We have a chance to supply one of the big hot tub manufacturers with a cordless robot that brushes and vacuums a home spa. They'd sell it under their own name through their dealers, about 20,000 a year. It's a mid-priced product, and they will reopen the price every year, so cost matters a lot: I want little hand work and nothing that makes next year's price cut impossible. We mould, press and assemble here, and have outside firms for electronics, springs, machining, castings, extrusions, rubber, plating and the like.

It has to clean floor, seats and walls in water from 0.3 to 1.2 m deep and up to 40 °C, with the usual chemicals and some sand. A typical tub has about 10 m² of shell, to be gone over at least three times in one hour on a charge. It should catch sand down to 0.15 mm and carry 100 g of wet dirt. A toy stuck in it mustn't break it. When it's finished it should come up by itself, because nobody wants to fish for it. It must stop when it's lifted out, and the dirt has to come out without tools.

At rest keep it within 330 mm long, 280 wide and 260 high, so that it fits on the seats, and under 3 kg so that one hand can lift it. It has to be IP68 at 1.2 m. Their label is already filed at 7.4 V and 24 W, and they'll pack their own 15 V, 1.2 A wall adapter, which should refill it within five hours.

## Design

**Pressing on a wall without weight**

The hard part of this brief is that the robot must press on floor, seats and walls, and still come up at the end. Ballast can't do both. A robot 200 g heavier than its water presses on the floor with 2 N, but on an upright wall with nothing, and it stays at the bottom. So I make it float, just, and let a water jet push it down. At about 2.5 kg it must displace a little over 2.5 litres. I aim for a reserve of 25 to 45 g, which the length of a foam block sets.

The label gives me 24 W. Two gearmotors at 7.4 V and 0.45 A take 6.7 W and leave some 17 W for water. A suction pump and a separate thruster would halve that, and as thrust goes with power to the two thirds, 1.6 N would become 1.0 N. One propeller therefore does both jobs: it draws water through the nozzle and the filter, and throws it out at the rear. I estimate 1.2 litres a second. The outlet, 35.6 across less its hub, has 955 mm², so ρQ²/A gives 1.5 N, and I reckon with 1.6 N, since the wakes of the grille's vanes narrow the jet a little. The jet leaves at 57 degrees to the floor, which makes 1.3 N down and 0.9 N forward.

The float is a crossbar on two legs, free to swing 140 degrees about a pivot in the lid. Fixed foam would also right the robot, but would fight it whenever it tips up against a wall. A free arm pulls only at its pivot between its stops. The jet's line passes 42 mm behind that pivot, so it lifts the nose with 1.6 × 42 = 67 mN m. Two steel blocks of 37 g ahead of the gearmotors help to hold the nose down against it, but they lie only 13 mm ahead of the pivot and give 0.73 × 13 = 9 mN m. The rest must come from the trim of the whole body, which has to be worked out before release; if it falls short, weight must be added ahead of the dry box, since the blocks already stand 1 mm from its front wall, and more foam must carry it. Whether it dives properly only a tank will show.

**No shaft through the wall**

Three drives have to leave the dry box. At 1.2 m the pressure is only 12 kPa, and a lip seal would hold that when new. Sand under the lip is the trouble, with a lithium pack behind it. I use magnets through a closed wall instead. Each wheel drive has two discs with four magnets apiece, their faces 3.9 apart, on either side of a wall 1.5 thick. As a clamped strip 39 wide, that wall sees 0.5 × 0.012 × (39/1.5)² = 4 MPa. The discs pull at each other, so each runs by a small pip on a polished stainless plate.

The coupling is also the fuse for the stuck toy. I expect it to slip at 0.145 N m. The motor gives 0.1 N m at 0.45 A, and its bridge allows 0.8 A, so it can reach about 0.18 and the magnets let go first. If the roller is what jams, the 14-tooth gear takes it all: 0.145/0.007 = 21 N on a tooth 5.5 wide, about 14 MPa at the root, where acetal at 40 °C yields at about 50.

A pinion of 16 teeth drives a ring of 64 in the wheel. From 112 rpm that leaves 28 rpm, and on a 100 mm tyre 0.15 m/s. Each side has its own motor, so it steers like a tank. Three idlers bring the same shaft to the front roller, turning the wheel's way, 2.07 times as fast. With 62 mm brushes the tips run at 1.3 times ground speed and scrub instead of merely rolling.

The propeller's coupling works the same way round a thin tube: four bar magnets inside, four in a bell outside. The 385-size motor gives 21 mN m at 5,500 rpm, 12 W, and I estimate slip at 70 mN m.

**Where the water goes**

The hull is split on a flat plane that rises 30 degrees to the rear. One plane needs only one plain ring of cord. The slope also brings the canister's inlet low: from the nozzle's mouth, 9 above the floor, to the hull's flange is about 43 mm. A level split at the same height above the wheels would make it about 90.

The inlet is 74 × 16, so water enters it at 1.2 l/s over 1,184 mm², 1 m/s, which carries sand. A flap keeps the dirt in. The canister's windows have about 130 cm² of 100 micron mesh, where the water slows to 0.1 m/s. A foam gasket seals inlet to canister, so that the propeller can't draw round the filter. The canister hangs in the lid and comes out with it: swing the float arm up, push the latch, tip the lid, lift.

**Materials and tools for 20,000 a year**

At this number nearly everything plastic is injection moulded. Hull, cover and motor tower are PBT-GF30, which stays stiff in warm water. Lid, grips and float are ASA, since they lie in the sun. Inner wet parts are ABS, small gears and latches acetal, the filter frame PP, tyres and brushes TPE. Upper body, jet tube, gear covers, wheels, bezel, slider and jet grille are still ABS too, but see the sun as well, so they must change to ASA. Mesh, flap and foam pads are die cut, the motor frame is stamped, and the contacts are cold headed. Most screws are one diameter, 2.9, thread-forming. Gear cases, gear covers, fairings and side brushes each need a left and a right tool. That is the price of a symmetrical machine.

**The dry box**

The EPDM cord is 2.6 thick in a groove 2 deep, squeezed 23 per cent by fourteen screws, all outside the ring. Six hold the cover itself and eight go on into the upper body. Contacts and sensor posts have O-rings, squeezed 25 per cent.

The pack is 2S2P, 7.4 V and 6 Ah, 44 Wh. All leads end in plugs on one board and none crosses a moving joint. The thrust motor hangs in the cover, so its lead is 125 long and is plugged in with the cover held up. Its plug has three ways, so it can't be swapped with a wheel motor's.

The box is filled from above: pack, its cover, board, weights, motors on their frame, seal, cover. Then come body, propeller, gear arms, rollers, wheels and lid. Wheels pull off together with their snap pins for cleaning. The battery isn't meant to be changed. That stays open: in the EU, from February 2027, at least a professional must be able to replace it, so the buyer has to say where they sell, and a way in for repair has to be worked out.

**Against the brief**

- Size: met, against 330 × 280 × 260. 294 long with the arm down, 252 over the side brushes, 231 over the latch.
- Mass: met, 2.5 kg of the 3 allowed.
- 7.4 V and 24 W: met within 3 per cent; all three motors at rated load take 24.4 W.
- One hour: met on paper, 44/24.4 = 1.8 hours.
- Five hours to charge: 6 Ah at 1.8 A is 3.3 hours plus the tail, and the charger stops at 4.4. To be tested.
- Three passes: the roller halves sweep 128 mm, so 0.147 × 0.128 × 3,600 = 68 m² against 30. Turns and overlap eat into that; to be tested.
- Floor, seats and walls: to be tested. The jet's 1.3 N and an estimated 1 N of suction, less the float's reserve, press with about 1.9 N, so a friction near 0.5 must hold the jet's 0.9 N. On slimy acrylic that is my main worry.
- Sand of 0.15 mm: the 100 micron mesh holds it; how well the nozzle picks it up is to be tested.
- Coming up with 100 g of dirt: to be tested with leaves and hair, missed with sand. 100 g of sand weighs some 60 g in water, more than the reserve. More foam would cost grip. Still, before release the foam block must grow, round the float cover's screws, to lift 60 g more, which cuts the 1.9 N on the floor to 1.3 N, where the jet's 0.9 N would ask for a friction of 0.7; nose up on a wall, jet and float would drag with 0.9 + 1.0 N against 2.3 N, which asks for 0.8. So the grille must also turn the jet steeper, as a tilted motor would hit the board's plugs, at an angle to be worked out for floor, wall and dive, since it then lifts the nose more.
- Shallow water: the body stands 231 high in 300, with the arm lying at the surface. To be tested.
- IP68 and 40 °C: to be tested, with a leak test on every robot.
- Chemicals and sand: not shown. Chlorine attacks acetal, so gears and shafts have to be soaked in warm dosed water and then run with sand. The springs of latch and slider must change from 304 to 316 steel.
- Stuck toy: the wheel drives' magnets slip, and the propeller's motor is cut off at 2.8 A; both to be tested.
- Stops out of the water: two posts sense it and cut all drives; to be tested with the posts still wet.
- Emptying without tools: met.
- Little hand work: missed. There are 62 screws, and lenses, contacts and wear plates are glued in. That is where I'd look first for next year's price cut. The trim weights stand on pegs in the hull and the motor frame holds them down, since four screws of their own would make it 66. Before release, the gear covers must snap in, which saves 6 screws but may cost slides in the gear arms' tools; hooks that the tools can release, and that hold the covers' front ends, have to be worked out first. A timed trial build has to show which of the other 56 go next, though not the intake guard's two, which keep fingers from the propeller. None of the changes that I ask for, to foam block, grille, gear covers, springs and the ABS parts in the sun, is in the model yet: it still has the smaller block, the jet at 57 degrees, the gear covers' 6 screws, springs of 304 and those parts in ABS.
- Price: not costed. Tools, bought parts and assembly time have to be added up before release, and the buyer asked for a target.

design.py (build123d, millimetres) builds the pieces and their assembly, and ends with product, the parts list, where each made piece names the folder of its shop programs. Its other words: bodies: what moves as one, the first standing still; joins: how the copies of a body hold; joints: a tree, each at 0 in the pose drawn; after: joints that move first; holds_by: the pair that keeps a setting, or hand, or load; stops: copies that meet at the end of a range; couples: gears, screws, belts and cables; rolls: how it runs on the floor; springs: their two ends; cables: drawn only; order: each copy with the way it comes from, and how far; show: about six seconds of the product at work; along: threaded on before the wire is fixed; yearly: how many are made in a year; spec: the ratings, loads, sizes and flows of such a product; drives: what moves each axis; tools: tool points with their payload. Part 1 of 3:

FILE: design.py
"""Cordless spa cleaning robot: two driven sides, a thrust jet, a filter canister in the lid and a free float arm."""

import math
from functools import cache

from build123d import *


CUT, KEEP = Mode.SUBTRACT, Mode.INTERSECT
HERE = Location()
SIDES = (1, -1)


def both(*half, front=0):
    """A symmetric outline from its right half. A corner is (x, y, radius, bulge of the side that follows it); front is the bulge of the closing side."""
    half = [(*c, 0, 0)[:4] for c in half]
    return half + [(-c[0], c[1], c[2], half[k - 1][3] if k else front) for k, c in enumerate(half) if c[0]][::-1]


def box(x0, x1, y0, y1, radius=0):
    return [(x0, y0, radius), (x1, y0, radius), (x1, y1, radius), (x0, y1, radius)]


def pairs_of(*places):
    """Each place, and its twin on the other side."""
    return [(s * x, *rest) for x, *rest in places for s in (SIDES if x else (1,))]


# Frames. x runs across, y to the rear, and y = 0 is the wheel axis.
DECK = Location((0, 0, 107), (30, 0, 0))  # the housings are split on this plane and drawn in it: u along it, w up from it
LEVEL = DECK.inverse()  # the floor's frame, seen from the deck
SIDE = Plane.YZ.location  # sketches seen from the side: local z is x
REAR = Location((0, 0, 0), (-90, 0, 180))  # sketches seen from behind: local x is -x, local y is up, local z is y
JET = Location((0, 66, 34.6), (-63, 0, 0))  # the outlet on the deck; the jet leaves at 57 degrees to the floor

# Axes, as (y, z)
WHEEL_AT, ROLLER_AT, PIVOT_AT = (0, 50), (-130, 31), (-38, 127)
DRIVE_AT = (-30, 50)
ARM_DROOP, ARM_SWING = 17, 140

# Mouldings and their screws
WALL, DRAFT = 2.4, 0.8
SCREW_D, PILOT_D, CLEAR_D, BOSS_D = 2.9, 2.3, 3.3, 6.4  # thread-forming screws for plastics

# Hull, the dry box. Plans are in (x, u), side views in (u, w)
HULL_WALL, SEAL_W, FLANGE_T, COVER_T = 2.5, -4, 4, 2.5
FLANGE_W, COVER_W = SEAL_W - FLANGE_T, SEAL_W + COVER_T
HULL_PLAN, HULL_PLAN_Z, HULL_DRAFT = both((82, -140), (82, 24, 8, 11)), 125, 1.2  # seen from above, in (x, y)
HULL_SIDE, HULL_EDGE_R = [(-84.3, 30), (-83, -54.5, 5), (-17, -66.5, 14), (80, -40.5), (80, 30)], 4.5  # the belly slopes 20 degrees
FLANGE_PLAN = both((62, -110, 4), (78, -93, 4), (90, -81, 4), (90, 37, 9, 13))
SEAL_PATH, SEAL_CORD, GROOVE_W, GROOVE_H = both((82, -84, 5), (82, 25.5, 9, 12.9)), 2.6, 3.2, 2
FLANGE_SCREWS = pairs_of((86.3, -62), (86.3, -23.5), (86.3, 4), (84, 29.7))
FRONT_SCREWS, REAR_SCREWS = pairs_of((44.5, -90), (68, -90)), pairs_of((33, 41.4))  # these hold in the cover itself
SHOE_SCREWS, FLANGE_PEGS = pairs_of((50, -103.5)), pairs_of((57, -95))
INLET = box(-37, 37, -105, -89, 3)
NICHE_R, NICHE_X, NICHE_WALL = 18, 72.6, 1.5  # the magnets couple through this wall
CASE_BOSSES, CASE_BOSS_D = [(-56, 57.5), (-14, 66), (13, 56)], 6.6
PANEL_Y, LAMP_AT, LAMP_D, LAMP_RING_D, LAMP_SEAT, LENS_L = 34, (28, 79), 7.2, 16, 35, 7.3  # the rear wall's controls, in (x, z)
PORT_X, PORT_Y, PORT_Z, POST_X, POST_Y, POST_Z, CONTACT_D = 70, 27, (79, 72), -66, 29, (82, 72), 3
CONTACTS = [(PORT_X, PORT_Y, z) for z in PORT_Z] + [(POST_X, POST_Y, z) for z in POST_Z]
HOODS = [(PORT_X, PORT_Y, 80, 7, 4.4, 64, 10), (POST_X, POST_Y, POST_Z[0], 6, 4.2, 78, 5)]  # x, y of the seat, z of the arch's centre, its radii, z of its feet, height
POST_PAD = box(-POST_X - 5.5, -POST_X + 5.5, 66.5, 87.5, 5.3)
CONTACT_CORD, GLAND_D, GLAND_DEPTH, DRILL_POINT = 1, 4.5, 1.4, 118  # the O-rings are squeezed 25 % on the pins
CONTACT_COLLAR_D = 5.4  # a charging contact's collar shuts its gland and stands well clear of the other pole
REED_D, REED_L, REED_Y = 2.75, 10, 25.6  # abreast of the slider's magnet at rest, where the field along it is nil
BEZEL_Y, BEZEL_WALL = 51, 1.8
BEZEL_SHAPE, BEZEL_RIBS = both((14, 80.5, 12, 2.2), (22, 129.5, 1)), (6.5, -6.5)
SURROUND_Y, SURROUND_T = 43, 2.4

# Upper body
BODY_DRAFT = 5
BODY_PLAN = both((0, -157, 60, 1.5), (90, -146, 7), (90, 37, 9, 13))
RIM = Location((0, -150, 36), (7, 0, 0))  # the plane on which the lid lies
WELL_PLAN, WELL_DRAFT = both((75.5, -150), (75.5, 60)), 1.5
WELL_SIDE = [(-146, 70), (-98, -14), (70, -14), (70, 70)]
WELL_END, WELL_FLOOR_END = 12.5, -82
HOOD_R = 33
COLLAR_D, COLLAR_BORE, COLLAR_TOP = 43, 39, -4
JET_HOUSING = box(-24.5, 24.5, 30, 54.5, 3)
JET_NOTCH = both((27.5, -5), (26.5, 50, 6))  # in (x, w); the jet tube is welded in here
HANDLE_SCREWS, HANDLE_SEAT, HANDLE_PILOT = pairs_of((68, 52)), 50, 2.8  # in (x, w), and their seat's u
BLEED_HOLES = pairs_of((33, 12))
BODY_VENTS = [(2.6, where) for where in pairs_of((80.6, 0.5))] + [(2, (0, 40))]  # let the air out of the side hollows and the pump chamber
NOSE_SLOT, NOSE_MOUTH, NOSE_MOUTH_W = box(-8.4, 8.4, -143, -129.4, 1), box(-8.4, 8.4, -143, -132, 1), 35.9
CATCH_POCKET, CATCH_FLOOR = box(-9, 9, 14, 22, 1), 46.8  # closed toward the pump
CHIN = both((10, 31.4, 1), (13, 34.5))  # in (x, w)
GASKET_W, GASKET_T, GASKET_SQUEEZE = 3, 3, 1  # between the inlet's collar and the canister
GASKET_PLAN = [(x + math.copysign(GASKET_W, x), u + side * GASKET_W, r + GASKET_W) for (x, u, r), side in zip(INLET, (-1, -1, 1, 1))]

# Grip and rear handle: one arch, rising 14 degrees to the rear
ARCH = LEVEL * Location((0, 8, 220), (14, 0, 0))  # its crown at the seam
ARCH_SECTION = both((92, -88), (79, -16.5, 22, 16.5))
HAND_HOLE = both((62, 145), (55, 196, 18, 11.5))  # in (x, z)
HANDLE_HOLE = both((52, 145), (45, 204, 8, 7.5))
SEAM_Y = 8
HANDLE_SIDE = [(-40, 100), (4, 100), (41, 166, 22), (31, 207, 25), (6, 240), (-40, 240)]  # in (y, z)
HANDLE_EDGE_R, HANDLE_FOOT = 8, [(32, 19.5), (150, 22), (150, 150), (32, 150)]
HANDLE_NOTCH = both((88, 12), (60.5, -3, 3), (50, -31, 12, 3))  # in the jet's frame
HANDLE_WINDOWS = [box(x - 4.5, x + 4.5, 80.5, 85.5, 0.8) for x in (22, -22)]  # in (x, w)

# Inside the hull
BATTERY_U, BATTERY_W, BATTERY_HALF, CELL_D = (-42, -4), -50.5, 67, 19  # w of the cells' axes
CRADLE_X = (-55, -20, 20, 55)
KEEPER_W, KEEPER_T, KEEPER_RIBS = -39.7, 1.5, (-35.5, -22, -3)  # the battery's cover lies between the cells and the board's pins
BOARD_W, BOARD_T = -35.2, 1.6
BOARD_SCREWS = pairs_of((72.5, -22), (12, 0.5))
FRAME_W, FRAME_T, FRAME_SCREWS = -20.5, 1.2, pairs_of((40, -74))
WEIGHT_SIZE, WEIGHT_AT, WEIGHT_W, WEIGHT_PITCH = (34, 12, 12), pairs_of((18, -74)), -32.5, 14  # two steel blocks ahead of the gearmotors keep the nose down against the jet, so that it dives
WEIGHT_PEGS = [(x + side * WEIGHT_PITCH / 2, u) for x, u in WEIGHT_AT for side in SIDES]  # the blocks stand on pegged posts, and the motor frame lies on them
POSTS = [(where, top) for places, top in ((BOARD_SCREWS, KEEPER_W), (WEIGHT_PEGS, WEIGHT_W), (FRAME_SCREWS, FRAME_W)) for where in places]

# Lid: a dome turned about the deck's u axis, between two wings
DOME = [(-155, 27), (-141, 56), (-112, 83.5), (-67, 104.5), (-20, 112.5), (20, 109), (56, 98)]  # (u, radius)
WING = [(-160, 21, 0), (-140, 42, 0), (-112, 56, 0.04), (-88, 63.5, 0.1), (-62, 69.5, 0.2), (-33, 75, 0.3), (-5, 79, 0.38), (40, 81.5, 0.46)]  # (u, w, rise outward) at WING_X
WING_X, WING_CROWN, WING_LIP = 83, 400, 4.4
WING_PLAN = [(40, -158), (114, -158), (114, 36), (84, 36), (84, -12, 20), (40, -60)]
WING_SIDE = [(-170, -10), (45, -10), (45, 60), (29, 76, 0, 2.6), (13, 92), (13, 120), (-170, 120)]  # rounds their rear corners
SCOOP, SCOOP_SECTION = LEVEL * Location((0, -58, 196.5), (-7.5, 0, 0)), both((110, -90), (110, -22, 0, 22))  # the hollow under the grip
CROWN_R = 16  # blends it into the dome
LID_PLAN = both((47, -142, 0, 0.3), (93, -139.5, 2.5, 10), (104, 28, 5), (83, 28.5, 1), (81, 37, 5, 9), front=8)
LID_BASE, LID_DRAFT, LID_GAP = 20, 1, 0.4
WINDOW_PLAN = both((0, -120, 28, 18.5), (61.5, -38, 7, 1.5))
WINDOW_RIM, WINDOW_PROUD = 6, 2.4
BADGE_PLAN, BADGE_RIM = both((0, -146, 5, 4), (27.5, -117.5, 1, -6)), 2.6
LID_TAB = box(-16, 16, 43.6, 48.5, 1.5)
VENTS = pairs_of((52, -16), (0, -24), (6, 16.5))
CANISTER_GUIDES = (-110, -20)  # u of the ribs that centre the canister
GRIP_SEAT, GRIP_SCREWS, FAIRING_SCREWS = 67, pairs_of((68, 26)), [(84.4, -92), (84.4, -46), (84.4, 8)]
NOSE_SCREW, NOSE_BOSS_W, CATCH_SCREW, CATCH_BOSS_W = (0, -138), 46, (0, 23), 73
GRIP_PLAN = both((90, -8), (90, 110), front=-42)
GRIP_LIP = 5

# Side fairings, as side views in (u, w); their outside is part of one sphere
FAIRING_R, FAIRING_CROWN, FAIRING_X = 380, (108, -35, 25), 89.3
TAB_T, TAB_W = 3, 14
FAIRING_SHAPE = [(-141, 33, 1, -3), (-114, 8, 6), (-111, -8, 3), (-73, -18.5, 4), (-50, -1, 30), (-4, 7.5, 60), (24, 19.5, 8), (29.5, 50, 40), (28.5, 105), (-141, 105)]
RECESS_SHAPE = [(-150, 46, 0), (-104, 20.5, 70), (-22, 16, 70), (22, 42, 14), (24.5, 120), (-150, 120)]
PIVOT_BOSS_D, PIVOT_BOSS_X, PIVOT_PIN_D, PIVOT_JOURNAL_D, PIVOT_HEAD_D, PIVOT_CAP_X = 18, 103, 10, 12, 15, 118.3
STOP_R, STOP_X, LUG_T, LUG_R = (11, 31), 109.5, 3.6, (20, 14.5)  # one block stops the arm's front lug when raised, and its tail lug when lowered

# Float arm, about its pivot, with the legs level. Rows: (z, nose y, corner x, corner y, knee x, leg x)
ARM_ROWS = [(26, -202.5, 87.5, -189.5, 119.5, 121.5), (-8, -201.5, 86.5, -189, 118.5, 120.7), (-36, -197, 84.5, -186, 117, 120), (-60, -188, 81.5, -179, 115, 119.4)]
ARM_KNEE_Y, LEG_WALL, CUP_WALL = -104, 4, 2.2
LUG_GUSSET = [(1 - LUG_R[0], -1), (-4, -8.3), (4, -8.3), (LUG_R[1] - 0.8, -4), (LUG_R[1] - 0.6, -1)]
CUP_BACK = both((125, -132), (125, -260), front=-32)
CUP_DRAFT = 5
LEG_SIDE = [(-210, 13, 0, 2.5), (-160, 20, 14), (-127, 0.5, 50), (-45, -0.5, 200), (-2.4, 9.7, 0, 8.9), (4.6, -8.8), (-46, -32, 100), (-153, -30.2, 2), (-157, -46, 7), (-172, -62), (-210, -62)]
CUP_FLOOR = both((130, -32), (130, 60), front=26)  # seen from the front
LEG_SLOT = [(-143, -11, 1), (-92, -12.5, 3), (-90, -19, 3), (-147, -19.5, 1)]
RIBS = [((-181, 17), (-103, -3.5), -5.5), ((-182, 4), (-93, -11.5), -3.8), ((-182, -14.5), (-93, -20.5), -2), ((-180, -26.5), (-103, -29.2), -0.6)]  # from, to, sag
RIB_PLAN = [(60, -186), (88.5, -186, 0, 7), (120.6, -92), (60, -92)]
LEG_PANELS = [[(-29.5, -1, 1), (-17, 2.2, 1), (-17.8, -16, 1), (-34.5, -23.5, 1)], [(-15, 2.8, 1), (-10.4, 4.2, 1), (-10.4, -12.6, 1), (-15.6, -15, 1)]]
FLANGE_X, HUB_D, HUB_X = 111.5, 19, 103.4
FLOAT_SPLIT, FOAM_TOP, FOAM_HALF = 0, 5, 58  # the foam lies between the cover's wells and sets the robot's trim
FLOAT_VENTS = [(box(4, 11, -205, -198.8), 25), (box(4, 11, -168, -160), 1.6)]  # plan and top of the notches by which the room round it floods
FLOAT_SCREWS, FLOAT_SEAT, FLOAT_WELL = pairs_of((64, -171)), -40.5, 6.6  # the cover's wells reach down to short bosses
FLOAT_TOP = [(-215, 12.5, 0, 3), (-160, 20.6, 14), (-127, 1.1), (-127, -20), (-215, -20)]
FLOAT_BEVEL, FLOAT_BEVEL_Z = 56, 3.5  # the cover slopes to the rear at this angle from the upright, down to this height
LABEL = both((34, -26, 4), (44, -8, 1))

# Wheels and gear arms. Stations are distances from the middle, along x
CASE_X, GEAR_X, GEAR_T, COVER_X, PLATE_T, WHEEL_X = 82, 84.5, 5.5, 90.5, 2, 96
TYRE_D, TYRE_W, RIM_D = 100, 27, 91
RIM_VEE, TYRE_STRETCH = 1.5, 0.5  # the tyre is stretched into a hollow rim
SPOKES, SPOKE_W, SPOKE_R, SPOKE_TURN, CAP_D = 5, 8.5, (21.5, 43), 6, 31
STUB_D, STUB_END, AXLE_PIN_D, SNAP_SLIT, PLAY = 16, 117.4, 10, 16, 0.3
BARB, BARB_W, BARB_RAMP = 0.7, 6, 0.85  # a wheel pin's barbs have a ramp behind, so that some 75 N draw wheel and pin off
RING_MODULE, RING_TEETH, PINION_TEETH = 1.25, 64, 16
MODULE, SHAFT_TEETH, IDLER_TEETH, ROLLER_TEETH, BACKLASH = 1, 14, 28, 27, 0.26  # the brushes' tips run 1.3 times as fast as the ground
MIDDLE_IDLER = (-75, 34.5)
NOSE_R, NOSE_X, GUARD_R = 24.5, 73, 47
CASE_NOTCH = [(-103.5, 6.5, 1), (-102.5, 11.5, 1.5), (-97, 11.5, 1.5), (-96, 6.5, 1)]
CASE_SHAPE = [(-154.5, 55.5, 24.3), (-154.5, 6.5, 24.3), *CASE_NOTCH, (-79, 6.5, 6), (-62, 14, 10), (19.5, 42, 6), (19.5, 61, 5), (-14, 73, 6), (-59, 62.8, 4), (-71, 54.3, 6), (-96, 49.5, 5), (-103, 55.5, 4)]
COVER_SHAPE = CASE_SHAPE[:-3] + [(-67, 55.5, 4)]
CASE_SCREWS, SCREW_WELL = [(-110, 48.5), (-111.5, 11.5), (-64, 18)], 0.8
CASE_VENTS = [(-130, 51), (-22, 67.2)]  # let the air out at its two highest places
DISC_D, DISC_BACK, MAGNET_D, DRY_MAGNET_T, WET_MAGNET_T, MAGNET_R, MAGNETS = 33, 1, 10, 3, 5, 10, 4  # 3.9 apart, they slip at 0.145 N m
MAGNET_EDGE = 0.4  # the discs are moulded round their magnets and lock over this chamfer
WET_X, DRY_X, MOTOR_X = 74.2, 70.3, 57  # faces of the two discs and of the gearmotor
CAP_T, SHEAR = 0.8, 0.04  # welded caps shut the wet magnets in; their shear joints, 0.3 tight before the weld, are drawn as welded
PIP_D, DISC_BORE, WEAR_D, WEAR_T = 4, 8.2, 9, 0.5  # the discs pull with 23 N, and each runs by a pip on a polished plate on the wall
JOURNAL_D, SHAFT_D, SHAFT_FLATS, SHAFT_END = 16, 10, 8.4, 102
IDLER_PIN_D, IDLER_PIN_L = 3, 10
GEARMOTOR_D, GEARMOTOR_L, GEARMOTOR_HOLES, GEARMOTOR_SHAFT = 25, (19, 31), 17, (4, 3.5, 12)  # 25 mm gearmotor: gearbox and can; D shaft, over its flat, length

# Roller and side brushes
ROLLER_D, ROLLER_X, BLADES, BLADE_T, SEGMENTS = 2 * ROLLER_AT[1], (6, 70), 16, 1.6, 3
SEGMENT_L = (ROLLER_X[1] - ROLLER_X[0]) / SEGMENTS
CORE_D, CORE_BORE, CORE_X, SUPPORT_X, SUPPORT_DISC = 30, 25, 4, 46, 47
CORE_VENT_D, CORE_VENT_R = 3.2, 9.9  # the cores flood through their outer ends
SQUARE, SQUARE_END, ROLLER_HUB_D, ROLLER_HUB_X = 10, 60.5, 17, 70.6
BRUSH_D, BRUSH_X, BRUSH_W, BRUSH_HUB_D, FINS, FIN_T = ROLLER_D, 95, 31, 22, 12, 1.6
FIN_WAVE = [(0, -2.6), (11, -2.2), (21, 2.2), (34, 2.8)]  # along the axis, round it

# Thrust unit, along the jet's axis: z = 0 is the outlet
GRILLE_D, GRILLE_BORE, GRILLE_END, VANES = 45, 35.6, -24, 9
GRILLE_TAB, GRILLE_BARB = box(-2.5, 2.5, -29, -11), 0.7  # in (y, z); two tabs snap in behind the body's wall
PROP_D, PROP_Z, PROP_BLADES, PROP_HEX = 34.4, (-21, -11.5), 3, 7
BLADE_SECTIONS, BLADE_RISE = [(4.4, 2.6), (18, 10)], 4.1  # radius, half width; a pitch of 23 takes 21 mN m at 5500 rpm
TUBE_R, TUBE_TOP, TIP_Z, PUMP_Z = 8, -31, -24, -49.5
PUMP_D, PUMP_L, PUMP_SHAFT = 27.7, 37.8, (2.3, 2, 12)  # 385-size motor: can; D shaft, over its flat, length
BAR = (3, 5, 12)  # bar magnet: thick, wide, long; the coupling slips at 70 mN m
BAR_Z, DRY_BAR_R, WET_BAR_R = -46, 3.9, 10.7
WET_BAR_Z, BELL_R = BAR_Z + 1, (TUBE_R + 1.8, WET_BAR_R + BAR[0] + 1.2)
BELL_LIP = 0.9  # the bell's cap is welded between two lips, by a shear joint all round each
CAP_R = (BELL_R[0] + BELL_LIP, BELL_R[1] - BELL_LIP)
PROP_PIN_D, PROP_PIN_L = 3, 24
CLAMP_SCREWS, CLAMP_W = pairs_of((22.5, -2)), -9
GUARD_SCREWS, GUARD_SEAT, GUARD_U, GUARD_HOOD = pairs_of((28, 26)), 6.5, (16, 40), 22.4
GUARD_HOLES = [box(x - 2.8, x + 2.8, u - 4.9, u + 4.9, 2.7) for x in (-15, -7.5, 0, 7.5, 15) for u in (22.4, 33.6)]
BEAM_U, BEAM_HALF, PRY_SLOT = -79.6, 73, box(88.9, 92, -11, 11, 0.5)  # the beam holds the cover down on the seal's front run
TOWER_HOLE, TOWER_LAP, TOWER_SEAT = box(-14.8, 14.8, -44, 27, 14), 4.2, COVER_W - 0.8

# Start slider, in (x, z)
SLIDER_WINDOW = both((10.3, 105, 2), (12.3, 121, 2, 1))
SLIDER_TRAVEL, SLIDER_Y, SLIDER_MAGNET = 4, BEZEL_Y - BEZEL_WALL - 0.2, (7.6, 96)
SLIDER_SPRING, SLIDER_SPRING_Y, SLIDER_SPRING_D, SLIDER_WIRE = (91, 111), 44.3, 5, 0.5  # 3 N at rest

# Headed pins of the rear panel, as (r, z)
PIN_LEAD = 0.6  # the point leads the pin through its O-ring and into its hole
PIN_SHANK = [(0, -9), (CONTACT_D / 2 - PIN_LEAD, -9), (CONTACT_D / 2, -9 + 2 * PIN_LEAD), (CONTACT_D / 2, 0)]
POST_PROFILE = PIN_SHANK + [(3.3, 0), (3.3, 2.6, 0.6), (0, 2.6)]
CONTACT_PROFILE = PIN_SHANK + [(CONTACT_COLLAR_D / 2, 0), (CONTACT_COLLAR_D / 2, 1.4, 0.3), (CONTACT_D / 2, 1.4), (CONTACT_D / 2, 8, 1), (0, 8)]

# Board and plugs
LEAD_NOTCH = [(29, -37, 1), (29, -33, 1), (43, -33, 1), (43, -37, 1)]
BOARD_PLAN = both((62, -37, 1), (62, -29, 1), (77, -29, 2), (77, -15, 2), (62, -15, 1), (62, -1, 1), (18, -1, 1), (18, 9.5, 2)) + LEAD_NOTCH
PACK_SOCKET_AT = (36, -26.3)
SOCKETS = {"left motor": (-20, -31), "thrust motor": (-1.25, -31), "right motor": (20, -31), "charger": (55, -11), "battery lamp": (33, -10.5), "state lamp": (-33, -10.5), "water sensor": (-55, -11), "start": (0, 5)}
TWO_WAY_AT = [where for name, where in SOCKETS.items() if name != "thrust motor"]
PAD_PLAN, PAD_T, PAD_AT = box(-9, 9, -14, 14, 2), 2, pairs_of((52, sum(BATTERY_U) / 2))  # each presses on both rows of cells
XH_SIZE, VH_SIZE = (7.4, 5.8, 7, 9, 2.5), (11.8, 8.5, 9.4, 16.5, 3.96)  # JST headers of two and three ways: length, width, height, height with the plug, pitch
THRUST_XH_SIZE = (9.9, *XH_SIZE[1:])  # JST XH of three ways, the middle one empty, so that the thrust motor's plug swaps with no other
FRAME_U, FRAME_FOOT, FRAME_BEND, FRAME_SLOT, FRAME_HOLE = (-79, -41), -40, 1.2, 7.2, 3.2
FRAME_WINDOWS = [box(x - 19, x + 19, -65, -48, 3) for x in (-28, 28)]

# Inlet shoe, with its mouth 9 above the floor and a soft scraper behind it; side views in (y, z)
SHOE_HALF, SOLE = 79, [(-93, 11), (-89, 9), (-64.4, 9), (-60.7, 16.4), (-48.6, 23.4)]
SOLE_TOP = [(-49.5, 25), (-62.2, 17.9), (-65.6, 11), (-88.5, 11), (-92.1, 12.8)]
SHOE_HEEL = [SOLE_TOP[1], (-66.5, 15.6), (-66, 10), (-63, 13)]  # fills the notch behind the nozzle
NOZZLE_SIDE, NOZZLE_HALF, NOZZLE_WALL, NOZZLE_SPLIT = [(-85.6, 4), (-65.7, 4), (-73.7, 60), (-90.2, 60)], 37.3, 1.8, -106.7  # its two cores meet at this u
SCRAPER_SIDE = [(-60.35, 16.58), (-67.5, 2.2), (-66.5, 1.7), (-58.9, 15.6), (-49.5, 21), (-50.3, 22.38)]
SCRAPER_SLITS, SCRAPER_PITCH = 8, 19.5
NIBS, NIB_D = pairs_of(*((24 * k, -91) for k in range(4))), 3

# Filter canister
CANISTER_FLOOR, CANISTER_WALL, CANISTER_DRAFT, CANISTER_RIM = 7, 1.8, 5.5, (0.02, 2.3)
CANISTER_HALF, CANISTER_END = 69, 6
CANISTER_PLAN = both((CANISTER_HALF, -150), (CANISTER_HALF, CANISTER_END, 5))
RIM_PLAN, SKIRT_PATH = both((79, -132.6, 7), (79, 16, 9)), both((77, -129.4, 5), (77, 13.6, 7))
TUNNEL_R, CANISTER_INLET = 20, box(-36.5, 36.5, -103.6, -89.2, 3)
SIDE_WINDOWS = [[(-103, 13, 1.5), (-53, 13, 1.5), (-53, 43, 1.5), (-115, 35.5, 1.5)], [(-48, 13, 1.5), (-3, 13, 1.5), (-2, 49, 1.5), (-48, 43.5, 1.5)]]
SIDE_MESH = [(-104.5, 10.5), (-0.5, 10.5), (0.5, 51.5), (-118.5, 37.5)]
REAR_WINDOWS = [[(25, 13, 1), (39, 13, 1), (25, 47, 1)], [(44, 15, 1), (57, 50, 1), (29.5, 50, 1)], [(48.5, 13, 1), (61, 13, 1), (63, 48, 1)]]
REAR_MESH = [(22.5, 10.5), (63, 10.5), (65.5, 52.5), (22.5, 52.5)]
FLOOR_WINDOWS = [box(25, 62, -74, -40, 2), box(25, 62, -36, -3, 2)]
FLOOR_MESH, MESH_T = box(22.5, 64.5, -76.5, -0.5, 1), 0.3
BAFFLE_U, BAFFLE_TOP, DUCT_HALF, DUCT_WALL = -81, 46, 41, 1.6
DUCT_SIDE = [(-107.3, -5), (-104.5, 64, 55), (-30, 103), (-30, -5)]
DUCT_BACK = [(-130, CANISTER_FLOOR + CANISTER_WALL), (BAFFLE_U + 1, CANISTER_FLOOR + CANISTER_WALL), (BAFFLE_U + 1, BAFFLE_TOP, 20), (-50, 92), (-50, 110), (-130, 110)]
FLAP, FLAP_T, FLAP_HOLE, FLAP_PEGS = box(-37.8, 37.8, -104.6, -83, 2), 1, 2.6, [(x, -86) for x in (-26, 0, 26)]
FLAP_BAR, FLAP_BAR_T, FLAP_BAR_HOLE = box(-37, 37, -89, -83, 1), 1.5, 2.9

# Latches; the top one in the arch's frame
BUTTON, BUTTON_H, LATCH_TRAVEL = box(-15.5, 15.5, -13, 12, 2.5), 8.5, 3.6
STEM_X, STEM_Y, STEM_END, BOLT_T = (5.6, -5.6), -4.4, -2.8, 2.6
GUIDE_X, GUIDE_SIDE = (11.8, 13.45), [(-11, -1.2), (-0.1, -1.2), (-1.4, 2.2), (-10.5, 2.2)]  # two ribs keep the button from yawing
LATCH_SPRING, LATCH_SPRING_Z, LATCH_SPRING_D = (-5.5, 9.2), 3, 4
HOOK = [(-142.8, 33.65), (-144.8, 31.85), (-144.8, 31.3), (-142.5, 27.5), (-141.2, 27.5)]  # it clicks in from above, and cams out as the lid tips
LEDGE = [(-134.6, 36), (-129.9, 36.4), (-129.9, 38.4), (-132.9, 38.05)]  # under the canister's rim
LOWER_LATCH = [*HOOK, (-141.2, NOSE_BOSS_W - 2.2, 0.4), (-134.6, NOSE_BOSS_W - 2.2, 0.4), *LEDGE, (-132.9, NOSE_BOSS_W), (-142.8, NOSE_BOSS_W)]
HOOK_FRONT = both((3.2, 27), (8.4, 35), (8.4, 50))  # in (x, w): the tongue finds its slot from 5 aside
CATCH = [(16.3, CATCH_BOSS_W), (27, CATCH_BOSS_W), (27, CATCH_BOSS_W - 2), (17.5, CATCH_BOSS_W - 2, 1), (17.5, 53.4), (20.4, 48.4), (19.2, 47.7), (14.5, 55.3), (14.5, 56.15), (16.3, 56.35)]
LID_HINGE, LID_TIP = (-150, 36.4), 12.7


def on_deck(y, z):
    """A point of the side view as (u, w)."""
    return tuple((LEVEL * Pos(0, y, z)).position)[1:]


def outline(corners, inset=0.0):
    """A face bounded by lines and arcs through the corners, moved inward by inset."""
    corners = [(*c, 0, 0)[:4] for c in corners]
    points = [complex(*c[:2]) for c in corners]
    pairs = list(zip(points, points[1:] + points[:1]))
    way = math.copysign(1, sum((a.conjugate() * b).imag for a, b in pairs))

    def depth(k, p):
        """How far p lies inside side k, and the way inward."""
        (a, b), bulge = pairs[k], corners[k][3]
        inward = (b - a) / abs(b - a) * 1j * way
        if not bulge:
            return ((p - a) * inward.conjugate()).real, inward
        radius = (abs(b - a) ** 2 / 4 + bulge**2) / (2 * bulge)
        spoke, sign = (a + b) / 2 + inward * (radius - bulge) - p, math.copysign(1, radius)
        return radius - sign * abs(spoke), sign * spoke / abs(spoke)

    bends = []
    for k, p in enumerate(points):
        turn = way * math.copysign(1, (depth(k - 1, p)[1].conjugate() * depth(k, p)[1]).imag)
        radius = turn * max(corners[k][2] - turn * inset, 0.25) if corners[k][2] else 0
        for _ in range(20):
            (d1, n1), (d2, n2) = depth(k - 1, p), depth(k, p)
            p += 1j * ((inset + radius - d2) * n1 - (inset + radius - d1) * n2) / (n1.conjugate() * n2).imag
        bends.append([p - radius * n / abs(n) for n in (n1, n1 + n2, n2)])
    edges, xy = [], lambda *ps: [(p.real, p.imag) for p in ps]
    for k, bend in enumerate(bends):
        a, b = bend[2], bends[(k + 1) % len(bends)][0]
        deep, inward = depth(k, (a + b) / 2)
        if corners[k][2]:
            edges.append(Edge.make_three_point_arc(*xy(*bend)))
        edges.append(Edge.make_three_point_arc(*xy(a, (a + b) / 2 + (inset - deep) * inward, b)) if corners[k][3] else Edge.make_line(*xy(a, b)))
    return Face(Wire(edges))


def prism(corners, z0, z1, draft=DRAFT, inset=0.0, at=HERE):
    """The outline at z0, drawn to z1 with draft; a negative draft widens it."""
    base = Pos(0, 0, z0) * outline(corners, inset)
    if not draft:
        return at * Solid.extrude(base, (0, 0, z1 - z0))
    top = Pos(0, 0, z1) * outline(corners, inset + abs(z1 - z0) * math.tan(math.radians(draft)))
    return at * Solid.make_loft([base.outer_wire(), top.outer_wire()], ruled=True)


def across(corners, half=150, inset=0.0):
    """A side view, drawn straight across the robot."""
    return prism(corners, -half, half, 0, inset, SIDE)


def turned(corners, inset=0.0, at=HERE):
    """An (r, z) outline, revolved about z."""
    return at * Solid.revolve(Plane.XZ * outline(corners, inset), 360, Axis.Z)


def peg(d, z0, z1, where=(0, 0), draft=DRAFT, at=HERE):
    """A round boss or core pin, d across at z0, that tapers toward z1."""
    tip = d / 2 - abs(z1 - z0) * math.tan(math.radians(draft))
    return turned([(0, z0), (d / 2, z0), (tip, z1), (0, z1)], at=at * Pos(*where))


def pilot(where, z0, z1, at=HERE):
    """The cored hole of a thread-forming screw, from its mouth at z0."""
    return peg(PILOT_D + 0.1, z0, z1, where, 0.6, at)


def above(z, at=HERE):
    return prism(box(-400, 400, -400, 400), z, z + 400, 0, at=at)


def round_about(count, start=0.0):
    return [Rot(0, 0, start + k * 360 / count) for k in range(count)]


def polar(radius, angle, centre=(0, 0)):
    return centre[0] + radius * math.cos(math.radians(angle)), centre[1] + radius * math.sin(math.radians(angle))


def twin(solid):
    return [solid, solid.mirror(Plane.YZ)]


def rim_height(u):
    return RIM.position.Z + (u - RIM.position.Y) * math.tan(math.radians(RIM.orientation.X))


@cache
def niche(grow=0.0):
    """The open-bottomed recess in the hull's side in which the wet magnet disc turns."""
    u, w = on_deck(*DRIVE_AT)
    shape = [(u - NICHE_R - 1.5, -80), (u + NICHE_R + 1.5, -80), (u + NICHE_R, w + NICHE_R, NICHE_R - 0.2), (u - NICHE_R, w + NICHE_R, NICHE_R - 0.2)]
    return prism(shape, 0, 30, 0, -grow, Location((NICHE_X - min(grow, NICHE_WALL), 0, w), (0, 0.6, 0)) * Pos(0, 0, -w) * SIDE)


@cache
def hull_skin(inset=0.0):
    with BuildPart() as skin:
        add(prism(HULL_PLAN, HULL_PLAN_Z + 15, -10, HULL_DRAFT, inset - 0.3, LEVEL))
        add(across(HULL_SIDE, inset=inset), mode=KEEP)
        fillet([edge for edge in skin.edges(Select.NEW) if edge.center().Z < -15], HULL_EDGE_R - inset)
        add(twin(niche(inset)), mode=CUT)
    return skin.part


def ring(path, width, z0, z1, draft=0.0):
    """A wall of that width along the outline, thinner toward z1."""
    lean = math.copysign(1, z1 - z0)
    return prism(path, z0, z1, draft, -width / 2).cut(prism(path, z0 - lean, z1 + lean, -draft, width / 2))


def behind(solid):
    """A feature of the rear panel, from the frame in which it is seen from behind."""
    return LEVEL * REAR * solid


def hood_mouth(x, y, z, _, bore, foot, height):
    """The room under a hood, open downward."""
    return behind(prism([(-x - bore, foot - 4), (-x + bore, foot - 4), (-x + bore, z + bore, bore - 0.1), (-x - bore, z + bore, bore - 0.1)], y, y + height + 0.1, -1.5))


def hood(x, y, z, radius, _, foot, height):
    """An arch on the rear wall that shrouds a contact."""
    return behind(prism([(-x - radius, foot, 1), (-x + radius, foot, 1), (-x + radius, z + radius, radius - 0.1), (-x - radius, z + radius, radius - 0.1)], y + height, y - 5, -1.5))


def rear_holes():
    """Place, size and depth of the holes that are drilled in the rear wall, since they lie along no pull of the mould."""
    return [((x, LAMP_SEAT, z), LAMP_D, 8) for x, z in pairs_of(LAMP_AT)] + [(where, d, depth) for where in CONTACTS for d, depth in ((GLAND_D, GLAND_DEPTH), (CONTACT_D + 0.2, 7))]


@cache
def hull_blank():
    """The hull as it leaves the mould."""
    with BuildPart() as hull:
        add(hull_skin())
        add(prism(FLANGE_PLAN, SEAL_W, FLANGE_W))
        add([boss for where in CASE_BOSSES for boss in twin(peg(CASE_BOSS_D + 0.3, 79, COVER_X, where, at=LEVEL * SIDE))])  # blind, for the gear arms
        # rear wall: surround of the slider with the spring's rib, lamp rings, keyed shroud of the charging port, seat of the sensor's posts
        surround = prism(BEZEL_SHAPE, PANEL_Y - 3, SURROUND_Y, inset=-SURROUND_T).cut(prism(BEZEL_SHAPE, 56, PANEL_Y - 4, inset=BEZEL_WALL - 0.4))
        add([behind(surround).cut(above(FLANGE_W + 1)), behind(prism(box(-0.8, 0.8, 80.5, 112), PANEL_Y - 1, SLIDER_SPRING_Y - 2.8))])
        add(prism(FLANGE_PLAN, SEAL_W, FLANGE_W - 1) & across([(30, SEAL_W), (30, FLANGE_W - 0.35), (51, FLANGE_W), (51, SEAL_W)], 21))  # draft for the surround's slide
        add([behind(turned([(0, PANEL_Y - 3), (LAMP_RING_D / 2, PANEL_Y - 3), (LAMP_RING_D / 2 - 0.2, LAMP_SEAT, 0.9), (0, LAMP_SEAT)], at=Pos(*where))) for where in pairs_of(LAMP_AT)])
        add([behind(prism(POST_PAD, POST_Y, POST_Y - 5, -1.5)), *(hood(*sizes) for sizes in HOODS)])
        add([hull_skin(HULL_WALL), above(SEAL_W), *(hood_mouth(*sizes) for sizes in HOODS)], mode=CUT)
        # inside it, a pad behind the charging contacts and the reed sensor's seat
        (u, _), (_, w) = on_deck(PORT_Y - 4.4, PORT_Z[1] - 3.4), on_deck(PORT_Y - 4.4, PORT_Z[0] + 3.4)
        pads = [prism(box(PORT_X - 3.6, PORT_X + 3.6, u, 30), w, -60, -0.6) & above(PORT_Y - 4.4, LEVEL * REAR)]
        x, z = SLIDER_MAGNET
        (u, _), (_, w) = on_deck(REED_Y + 0.6, z - 3), on_deck(REED_Y + 0.6, z + 3)
        pads += [(prism(box(x - 1.5, x + 1.5, u, 40), w, -50, -0.6) & above(REED_Y + 0.6, LEVEL * REAR)).cut(peg(REED_D + 0.1, z - 20, z + 20, (x, REED_Y), 0, LEVEL))]
        # posts of the battery's cover, the trim weights and the motor frame, and the battery's cradle
        posts = [peg(BOSS_D, top, -70, where, -0.6) for where, top in POSTS]
        ribs = [prism(box(x - 0.7, x + 0.7, BATTERY_U[0] - 3, BATTERY_U[1] + 1), BATTERY_W - 1, -70, -0.6).cut(battery_room()) for x in CRADLE_X]
        ribs += twin(prism(box(BATTERY_HALF + 0.3, BATTERY_HALF + 3.6, BOARD_SCREWS[0][1] - 0.8, BOARD_SCREWS[0][1] + 0.8), KEEPER_W - 2, -70, -0.6))
        add([part & hull_skin(1) for part in pads + posts + ribs])
        add([pilot(where, top, top - 9.5 if top == FRAME_W else -70) & hull_skin(HULL_WALL) for where, top in POSTS if top != WEIGHT_W], mode=CUT)
        add([peg(3.4, top, -75, where, -0.6) for places, top in ((FRAME_SCREWS, FRAME_W - 11.5), (WEIGHT_PEGS, WEIGHT_W - 2)) for where in places], mode=CUT)  # these posts are cored from outside, under a closed floor
        add([peg(CLEAR_D + 0.02, WEIGHT_W, WEIGHT_W + 6, where, 2) for where in WEIGHT_PEGS])  # snug at the foot, so that the blocks don't rattle
        add([peg(3, SEAL_W, COVER_W + 2, where, 2) for where in FLANGE_PEGS])
        add(ring(SEAL_PATH, GROOVE_W, SEAL_W + 0.5, SEAL_W - GROOVE_H), mode=CUT)
        add(prism(INLET, SEAL_W + 1, FLANGE_W - 1), mode=CUT)
        add([peg(CLEAR_D, SEAL_W + 1, FLANGE_W - 1, where, 0) for where in FLANGE_SCREWS + FRONT_SCREWS + REAR_SCREWS + SHOE_SCREWS], mode=CUT)
        add([hole for where in CASE_BOSSES for hole in twin(peg(PILOT_D, COVER_X + 1, COVER_X - 8.6, where, 0, LEVEL * SIDE))], mode=CUT)
    return hull.part


@cache
def make_hull():
    with BuildPart() as hull:
        add(hull_blank())
        for (x, y, z), d, depth in rear_holes():
            point = d / 2 / math.tan(math.radians(DRILL_POINT / 2))
            add(behind(turned([(0, 0.1), (d / 2, 0.1), (d / 2, -depth), (0, -depth - point)], at=Pos(-x, z, y))), mode=CUT)
    return hull.part


@cache
def make_trim_weight():
    with BuildPart() as weight:
        Box(*WEIGHT_SIZE, align=(Align.CENTER, Align.CENTER, Align.MIN))
        with GridLocations(WEIGHT_PITCH, 0, 2, 1):
            Hole(CLEAR_D / 2)
    return weight.part


@cache
def body_skin(inset=0.0):
    with BuildPart() as skin:
        add(prism(BODY_PLAN, COVER_W - 2, 80, BODY_DRAFT, inset - 0.17))
        add(above(-inset, RIM), mode=CUT)
    return skin.part


@cache
def well(grow=0.0):
    """The room of the canister, open at the top."""
    with BuildPart() as room:
        add(prism(WELL_PLAN, 62, -10, WELL_DRAFT, -grow))
        add(across(WELL_SIDE, inset=-grow), mode=KEEP)
    return room.part


def screw_tower(x, u):
    """The notch in the side wall above a flange screw's boss."""
    return prism(box(*sorted((x - math.copysign(2.3, x), x * 1.1)), u - 2.3, u + 2.3, 2.2), 7, 70, -0.6)

@cache
def make_upper_body():
    roller = on_deck(*ROLLER_AT)
    with BuildPart() as body:
        add(body_skin())
        add([peg(7.4, HANDLE_SEAT, 34, where, -DRAFT, REAR) for where in HANDLE_SCREWS])
        add(body_skin(WALL), mode=CUT)
        inner = [well(2) & prism(box(-90, 90, -170, WELL_END), 62, -10, 0.6), *(peg(BOSS_D + 2.4, COVER_W, 70, where, -0.6) for where in FLANGE_SCREWS)]
        web = FLANGE_SCREWS[4][1]  # closes the pump chamber at the third screw
        inner += twin(prism(box(74, 85, web - 1.3, web + 1.3), 62, COVER_W, 0.6))
        add([part & body_skin(1) for part in inner])
        add([screw_tower(*where) for where in FLANGE_SCREWS], mode=CUT)
        add(well() & body_skin(WALL), mode=CUT)
        add(well() & prism(box(-90, 90, -160, WELL_END), 20, 70, 0), mode=CUT)
        # floor of the well round the inlet
        add(prism(box(-80, 80, -115, WELL_FLOOR_END), COVER_W, 1, 0) & well(1))
        add(prism(GASKET_PLAN, CANISTER_FLOOR - GASKET_T + GASKET_SQUEEZE, 0, -DRAFT))
        add([peg(BOSS_D, 0, CANISTER_FLOOR - 0.5, where) for where in SHOE_SCREWS])
        add(prism(INLET, CANISTER_FLOOR, COVER_W - 1, inset=-0.1), mode=CUT)
        add([peg(3.3, COVER_W - 1, 2, where, 0) for where in FLANGE_PEGS], mode=CUT)
        add([prism(box(x - 3.5, x + 3.5, u - 3.5, WELL_FLOOR_END + 4, 3.4), COVER_W - 1, 2, 0) for x, u in FRONT_SCREWS], mode=CUT)
        add([pilot(where, COVER_W, 9) for where in FLANGE_SCREWS + SHOE_SCREWS], mode=CUT)
        # the side walls clear the roller and the gear arms
        add(above(-COVER_W, Rot(180, 0, 0)), mode=CUT)
        add(across([(-170, -5), (-107, -5), (roller[0] + 22, HOOD_R - 2, 12), (roller[0], HOOD_R), (-170, HOOD_R)]).cut(well(2.1), prism(CHIN, -170, -148, 0, at=REAR)), mode=CUT)
        # the latch's slot has a flared mouth; the canister's catch hangs in a pocket
        add(prism(CATCH_POCKET, 60, CATCH_FLOOR - 1.6, 0.6, -1.3) & body_skin(1))
        add([prism(NOSE_SLOT, NOSE_MOUTH_W, 30), prism(NOSE_SLOT, NOSE_MOUTH_W, 45, -DRAFT), prism(NOSE_MOUTH, NOSE_MOUTH_W, 39.5, -40)], mode=CUT)
        add([prism(CATCH_POCKET, 60, CATCH_FLOOR, 0.6), prism(JET_NOTCH, 32, 60, 0, at=REAR)], mode=CUT)
        add([peg(d, rim_height(u) - 3, 70, (x, u), 0) for d, (x, u) in BODY_VENTS], mode=CUT)
        add([peg(HANDLE_PILOT + 0.1, HANDLE_SEAT, HANDLE_SEAT - 12, where, 0.6, REAR) for where in HANDLE_SCREWS] + [peg(4.2, 55, 38, where, 0, REAR) for where in BLEED_HOLES], mode=CUT)
    return body.part


@cache
def make_inlet_gasket():
    with BuildPart() as gasket:
        with BuildSketch():
            add(outline(GASKET_PLAN))
            add(outline(INLET), mode=CUT)
        extrude(amount=GASKET_T)
    return gasket.part


@cache
def make_jet_tube():
    with BuildPart() as tube:
        add(body_skin() & prism(JET_NOTCH, 32, 60, 0, 0.02, REAR))
        add([prism(JET_HOUSING, COVER_W, 24, 6), peg(COLLAR_D, COLLAR_TOP, -32, draft=-DRAFT, at=JET)])
        add([body_skin(WALL), prism(JET_HOUSING, COVER_W - 1, 21, 6, WALL), peg(COLLAR_BORE, COLLAR_TOP, -36, at=JET)], mode=CUT)
        add(above(COVER_W), mode=KEEP)
    return tube.part


@cache
def arch(inset=0.0):
    return prism(ARCH_SECTION, -75, 75, 0, inset, ARCH * REAR)


@cache
def hand_hole(grow=0.0):
    return behind(prism(HAND_HOLE, -70, 50, 0, -grow))


@cache
def handle_skin(inset=0.0):
    with BuildPart() as skin:
        add(arch(inset))
        add(LEVEL * across(HANDLE_SIDE, inset=inset), mode=KEEP)
        rear = [e for e in skin.edges(Select.NEW) if (spot := (DECK * Pos(e @ 0.5)).position).Y > SEAM_Y and spot.Z > 145]
        fillet(rear, HANDLE_EDGE_R - inset)
    return skin.part


def screw_pocket(x, w, grow=0.0):
    return prism(box(x - 4.3, x + 4.3, w - 9, w + 4.3, 4), HANDLE_SEAT + 2.2 - grow, 100, -1, -grow, REAR)


def handle_notch(grow=0.0):
    """The hollow in the rear handle round the jet."""
    return prism(HANDLE_NOTCH, -60, 45, -1, -grow, JET)


@cache
def make_rear_handle():
    with BuildPart() as handle:
        add(handle_skin())
        add(handle_skin(WALL).cut(handle_notch(WALL), *(screw_pocket(*where, 2.2) for where in HANDLE_SCREWS)), mode=CUT)
        add([handle_notch(), *(screw_pocket(*where) for where in HANDLE_SCREWS)], mode=CUT)
        add([peg(3.9, HANDLE_SEAT + 4, HANDLE_SEAT - 1, where, 0, REAR) for where in HANDLE_SCREWS], mode=CUT)
        add([prism(window, 95, 55, at=REAR) for window in HANDLE_WINDOWS], mode=CUT)
        add(above(-SEAM_Y - 0.2, LEVEL * REAR * Rot(180, 0, 0)) & above(-0.4, RIM), mode=CUT)  # under the lid's rim its cheeks run on to the fairings
        add(across(HANDLE_FOOT), mode=KEEP)
        add([behind(prism(HANDLE_HOLE, -20, 60, 0)), prism(BODY_PLAN, COVER_W - 2, 75, BODY_DRAFT, -0.5)], mode=CUT)
    return handle.part


@cache
def battery_room():
    """The outside of the pack: two rows of 18650 cells in a sleeve."""
    return across(box(*BATTERY_U, BATTERY_W - CELL_D / 2, BATTERY_W + CELL_D / 2, CELL_D / 2 - 0.1), BATTERY_HALF)


@cache
def dome(inset=0.0):
    line = Edge.make_spline([(0, u, r) for u, r in DOME])
    points = [line @ (k / 12) + Vector(1, 0, 0).cross(line % (k / 12)) * -inset for k in range(13)]
    ends = [Vector(0, points[-1].Y, 0), Vector(0, points[0].Y, 0)]
    section = Wire([Edge.make_spline(points), *Wire.make_polygon([points[-1], *ends, points[0]], close=False).edges()])
    return Solid.revolve(Face(section).rotate(Axis.Y, 100), 200, Axis((0, 0, 0), (0, -1, 0)))


@cache
def under_wing(inset=0.0):
    """All that lies under the right wing's top."""
    sections = []
    for x in (35, 76, 117):
        line = Edge.make_spline([(x, u, w + rise * (x - WING_X) - (x - WING_X) ** 2 / WING_CROWN) for u, w, rise in WING])
        points = [line @ (k / 10) + Vector(1, 0, 0).cross(line % (k / 10)) * -inset * 1.04 for k in range(11)]
        feet = [Vector(x, p.Y, -40) for p in (points[-1], points[0])]
        sections.append(Wire([Edge.make_spline(points), *Wire.make_polygon([points[-1], *feet, points[0]], close=False).edges()]))
    return Solid.make_loft(sections)


@cache
def lid_skin(inset=0.0):
    with BuildPart() as skin:
        add(dome(inset))
        add(prism(SCOOP_SECTION, -130, 130, 0, inset, SCOOP * REAR).fuse(prism(box(-130, 130, -170, -60), -30, 130, 0)).fuse(prism(box(-130, 130, -170, 70), -30, 50, 0)), mode=KEEP)
        fillet(skin.edges(Select.NEW).sort_by(SortBy.LENGTH)[-1], CROWN_R - inset)
        add(twin((under_wing(inset) & prism(WING_PLAN, 0, 110, 1.2, inset - 1.6) & across(WING_SIDE, inset=inset)).solid()))
        add(prism(LID_PLAN, LID_BASE - 2 * inset, 125, LID_DRAFT, inset - 0.6), mode=KEEP)
    return skin.part


def fairing_tab_w(u):
    """The height at which a fairing's tab meets its boss in the lid."""
    return round(rim_height(u) + 6)


def screw_boss(where, w0, w1, depth):
    """A boss that ends at w0, with its pilot hole, which runs toward its root at w1."""
    return peg(BOSS_D, w0, w1, where, -0.6).cut(pilot(where, w0, w0 + math.copysign(depth, w1 - w0)))


def canister_guide(u):
    """A rib on the lid's skirt that reaches down past the canister's rim."""
    skirt, rim, foot = SKIRT_PATH[0][0], RIM_PLAN[0][0] + 0.4, rim_height(u)
    shoulder = foot + CANISTER_RIM[1] + 0.5
    front_view = [(skirt, shoulder), (rim, shoulder), (rim + 0.05, foot + 1.4), (rim + 1, foot), (rim + 2.4, foot), (rim + 3.2, 100), (skirt, 100)]
    return prism(box(skirt - 1, rim + 5, u - 0.7, u + 0.7), foot, 100, -0.55) & prism(front_view, -u - 3, -u + 3, 0, at=Plane.XZ.location)


@cache
def make_lid():
    with BuildPart() as lid:
        add(lid_skin())
        add(lid_skin(WALL), mode=CUT)
        # the wings' side walls end in a short lip; the fairings close them
        add(twin((under_wing(WING_LIP) & prism(box(87.2, 115, -135.3, 25.1), 20, 100, 0.6) & across(WING_SIDE, inset=WING_LIP - 1)).solid()), mode=CUT)
        # a skirt seals on the canister's rim; bosses take the fairings and the catches
        inner = [ring(SKIRT_PATH, 1.4, 30, 110, -0.55) & above(CANISTER_RIM[1] + 0.03, RIM)]
        inner += [screw_boss(where, fairing_tab_w(where[1]), 100, 8 if where[1] < -80 else 13) for where in pairs_of(*FAIRING_SCREWS)]
        inner += [screw_boss(NOSE_SCREW, NOSE_BOSS_W, 80, 8.3), screw_boss(CATCH_SCREW, CATCH_BOSS_W, 100, 9)]
        inner += [peg(BOSS_D + 4.6, GRIP_SEAT - 2.2, 95, where, -DRAFT) for where in GRIP_SCREWS]
        # webs back the fairings above their tabs, and ribs with a lead-in stand beside the canister's rim
        inner += [web for x, u in FAIRING_SCREWS for web in twin(prism(box(x + 2.2, FAIRING_X - 0.4, u - 0.7, u + 0.7), fairing_tab_w(u), 100, -0.55))]
        inner += [rib for u in CANISTER_GUIDES for rib in twin(canister_guide(u))]
        add([part & lid_skin(1) for part in inner])
        add(prism(LID_TAB, 59, 64, 8))
        add(above(LID_GAP, RIM), mode=KEEP)
        add(prism(WINDOW_PLAN, 55, 125, inset=WINDOW_RIM - 2.3), mode=CUT)
        add(prism(BADGE_PLAN, 40, 90, -DRAFT, 0.2).cut(dome(1)), mode=CUT)
        add([peg(1.8, 80, 120, where, 0) for where in VENTS], mode=CUT)
        add([hole for where in GRIP_SCREWS for hole in (peg(BOSS_D + 0.4, GRIP_SEAT, 95, where, -DRAFT), peg(CLEAR_D, 60, 70, where, 0))], mode=CUT)
    return lid.part


@cache
def make_window():
    with BuildPart() as window:
        add(prism(WINDOW_PLAN, 60, 125, inset=-0.6) & dome(-WINDOW_PROUD))
        add(prism(WINDOW_PLAN, 125, 60, inset=WINDOW_RIM - 1.4).cut(dome(-1)), mode=CUT)
        add(dome(-0.05).cut(prism(WINDOW_PLAN, 125, 55, inset=WINDOW_RIM - 1.2)), mode=CUT)
        add(dome(1.4), mode=CUT)
        add([prism(box(x - 1.2, x + 1.2, -41.5, -36.5, 0.5), 100, 125).cut(dome(-1)) & dome(-WINDOW_PROUD - 1) for x in (-7, 7)])
    return window.part


@cache
def make_badge():
    with BuildPart() as badge:
        add(prism(BADGE_PLAN, 40, 90, 0.6, 0.3) & dome(-1))
        add(prism(BADGE_PLAN, 40, 90, -0.6, 0.8 + BADGE_RIM).cut(dome(-0.3)), mode=CUT)
        add(dome(0.95), mode=CUT)
    return badge.part


@cache
def fairing_skin(inset=0.0):
    x, u, w = FAIRING_CROWN
    with BuildPart() as skin:
        add(prism(FAIRING_SHAPE, FAIRING_X - 5, 112, 1, inset, SIDE))
        add(Pos(x - FAIRING_R, u, w) * Rot(0, 0, -30) * Solid.make_sphere(FAIRING_R - inset, angle1=-25, angle2=25, angle3=60), mode=KEEP)
        add(prism(RECESS_SHAPE, FAIRING_X + WALL - inset, 115, -1.5, -inset, SIDE), mode=CUT)
    return skin.part


def arm_place(angle=0.0):
    return Location((0, *PIVOT_AT), (ARM_DROOP - angle, 0, 0))


def stop_block(inset=0.0):
    """The hollow block behind the pivot, between the two lugs' end positions."""
    low, high = ARM_DROOP, 180 + ARM_DROOP - ARM_SWING
    corner = lambda r, angle, side: polar(side * (LUG_T / 2 + 0.02), angle + 90, polar(r, angle, PIVOT_AT))
    shape = [(*corner(STOP_R[0], low, 1), 0.5), (*corner(STOP_R[1], low, 1), 2), (*corner(STOP_R[1], high, -1), 2), (*corner(STOP_R[0], high, -1), 0.5)]
    if inset:
        return prism([(*corner(STOP_R[0] - 5.6, (low + high) / 2, 0), 2.8), *shape[1:3]], STOP_X - inset, 80, -0.6, inset, LEVEL * SIDE)
    return prism(shape, STOP_X, FAIRING_X + 1, -0.6, 0.07, LEVEL * SIDE)


@cache
def make_side_fairing():
    pivot = on_deck(*PIVOT_AT)
    with BuildPart() as fairing:
        add(fairing_skin())
        add(fairing_skin(WALL), mode=CUT)
        add(stop_block())
        add(peg(PIVOT_BOSS_D, PIVOT_BOSS_X, FAIRING_X + 1, pivot, -1, SIDE))
        add(above(FAIRING_X, SIDE), mode=KEEP)
        add([prism(box(-150, 20, -30, 11), 88, 90.8, at=SIDE), prism(box(-150, -52, -30, 8), 88, WHEEL_X - 0.6, at=SIDE)], mode=CUT)  # clears the flange and the gear arm
        add(stop_block(2), mode=CUT)
        add([peg(PIVOT_BOSS_D - 4.6, PIVOT_BOSS_X - 3, 80, pivot, -1, SIDE), peg(PIVOT_PIN_D + 0.2, 110, 90, pivot, 0, SIDE)], mode=CUT)
        # it ends under the wing, and under the wing's front and rear walls
        add(under_wing(WING_LIP + 0.3).fuse(under_wing(WALL + 0.3) & prism(box(80, 93, -120, 23), 0, 100, 0), prism(box(80, 130, -170, 50), -30, 20, 0)), mode=KEEP)
        add([prism(box(u0, u1, LID_GAP - 0.5, 80), x, 112, 0.6, at=RIM * SIDE) for x, u0, u1 in ((88, -10, 17.2), (88, 174.6, 200), (FAIRING_X + WALL, 171, 200))], mode=CUT)
        for x, u in FAIRING_SCREWS:
            top = fairing_tab_w(u)
            add(prism(box(u - TAB_W / 2, u + TAB_W / 2, top - TAB_T, top, 0.5), FAIRING_X + 1, x - 3.8, 0.6, -0.03, SIDE))
            gusset = prism([(x - 3, top - 1), (FAIRING_X + 1, top - 1), (FAIRING_X + 1, top + 6)], -u - TAB_W, -u + TAB_W, 0, at=Plane.XZ.location)
            add([prism(box(u + side * 5.4 - 0.8, u + side * 5.4 + 0.8, top - 2, top + 8), FAIRING_X + 1, x - 3, 0.6, at=SIDE) & gusset for side in SIDES])
            add(peg(CLEAR_D, top + 1, top - TAB_T - 1, (x, u), 0), mode=CUT)
    return fairing.part


@cache
def make_side_fairing_left():
    return mirror(make_side_fairing(), Plane.YZ)


@cache
def grip_skin(inset=0.0):
    with BuildPart() as skin:
        add(arch(inset))
        add(prism(GRIP_PLAN, 50, 120, 1, inset - 0.6), mode=KEEP)
    return skin.part


def stem_slot(x, grow=0.0):
    return prism(box(x - 2.55, x + 2.55, STEM_Y - 2.45 - LATCH_TRAVEL, STEM_Y + 2.45, 2.4), 1, -4, 0, -grow, ARCH)


@cache
def make_grip():
    with BuildPart() as grip:
        add(grip_skin())
        add(arch(WALL + 1.6).fuse(arch(WALL) & prism(GRIP_PLAN, 40, 120, 1, 1.5)), mode=CUT)
        add(prism(GRIP_PLAN, 50, 120, -0.6, GRIP_LIP).cut(prism(GRIP_PLAN, 49, 121, 0.6, GRIP_LIP + 1.4)) & arch(1) & prism(box(-86, 86, -20, 60), 40, 130, 0))
        add(hand_hole(), mode=CUT)
        add(above(SEAM_Y, LEVEL * REAR), mode=CUT)
        add(lid_skin(-0.15), mode=CUT)
        add(above(64), mode=KEEP)
        add(twin(prism(box(75, 100, -20, 30.5), 77.5, 55, -DRAFT)), mode=CUT)  # behind the wings
        add([screw_boss(where, GRIP_SEAT, 110, 21) & arch(1) for where in GRIP_SCREWS])
        # slots of the latch's stems, and the lug on which its spring bears
        add([stem_slot(x) for x in STEM_X], mode=CUT)
        add(prism([(LATCH_SPRING[0] - 1.8, -1), (LATCH_SPRING[0], -1), (LATCH_SPRING[0], 5.2), (LATCH_SPRING[0] - 3.4, 5.2)], -1.4, 1.4, 0, at=ARCH * SIDE))
        add(twin((prism(box(*GUIDE_X, -14, 2), GUIDE_SIDE[-1][1], -1.2, -8, at=ARCH) & ARCH * across(GUIDE_SIDE)).solid()))
    return grip.part


@cache
def make_grip_liner():
    with BuildPart() as liner:
        add(hand_hole(1.8) & prism(GRIP_PLAN, 49, 121, 0.6, GRIP_LIP + 1.42))
        add([hand_hole(), above(SEAM_Y, LEVEL * REAR), lid_skin(-0.15)], mode=CUT)
        add(above(66) & arch(WALL + 0.1), mode=KEEP)
    return liner.part


def arm_plan(row):
    _, nose, corner_x, corner_y, knee, leg = row
    return both((corner_x, corner_y, 5, 2), (knee, ARM_KNEE_Y, 60, 1.8), (leg - 2, 30), front=corner_y - nose)


@cache
def arm_skin(inset=0.0):
    return Solid.make_loft([Pos(0, 0, row[0]) * outline(arm_plan(row), inset).outer_wire() for row in ARM_ROWS])
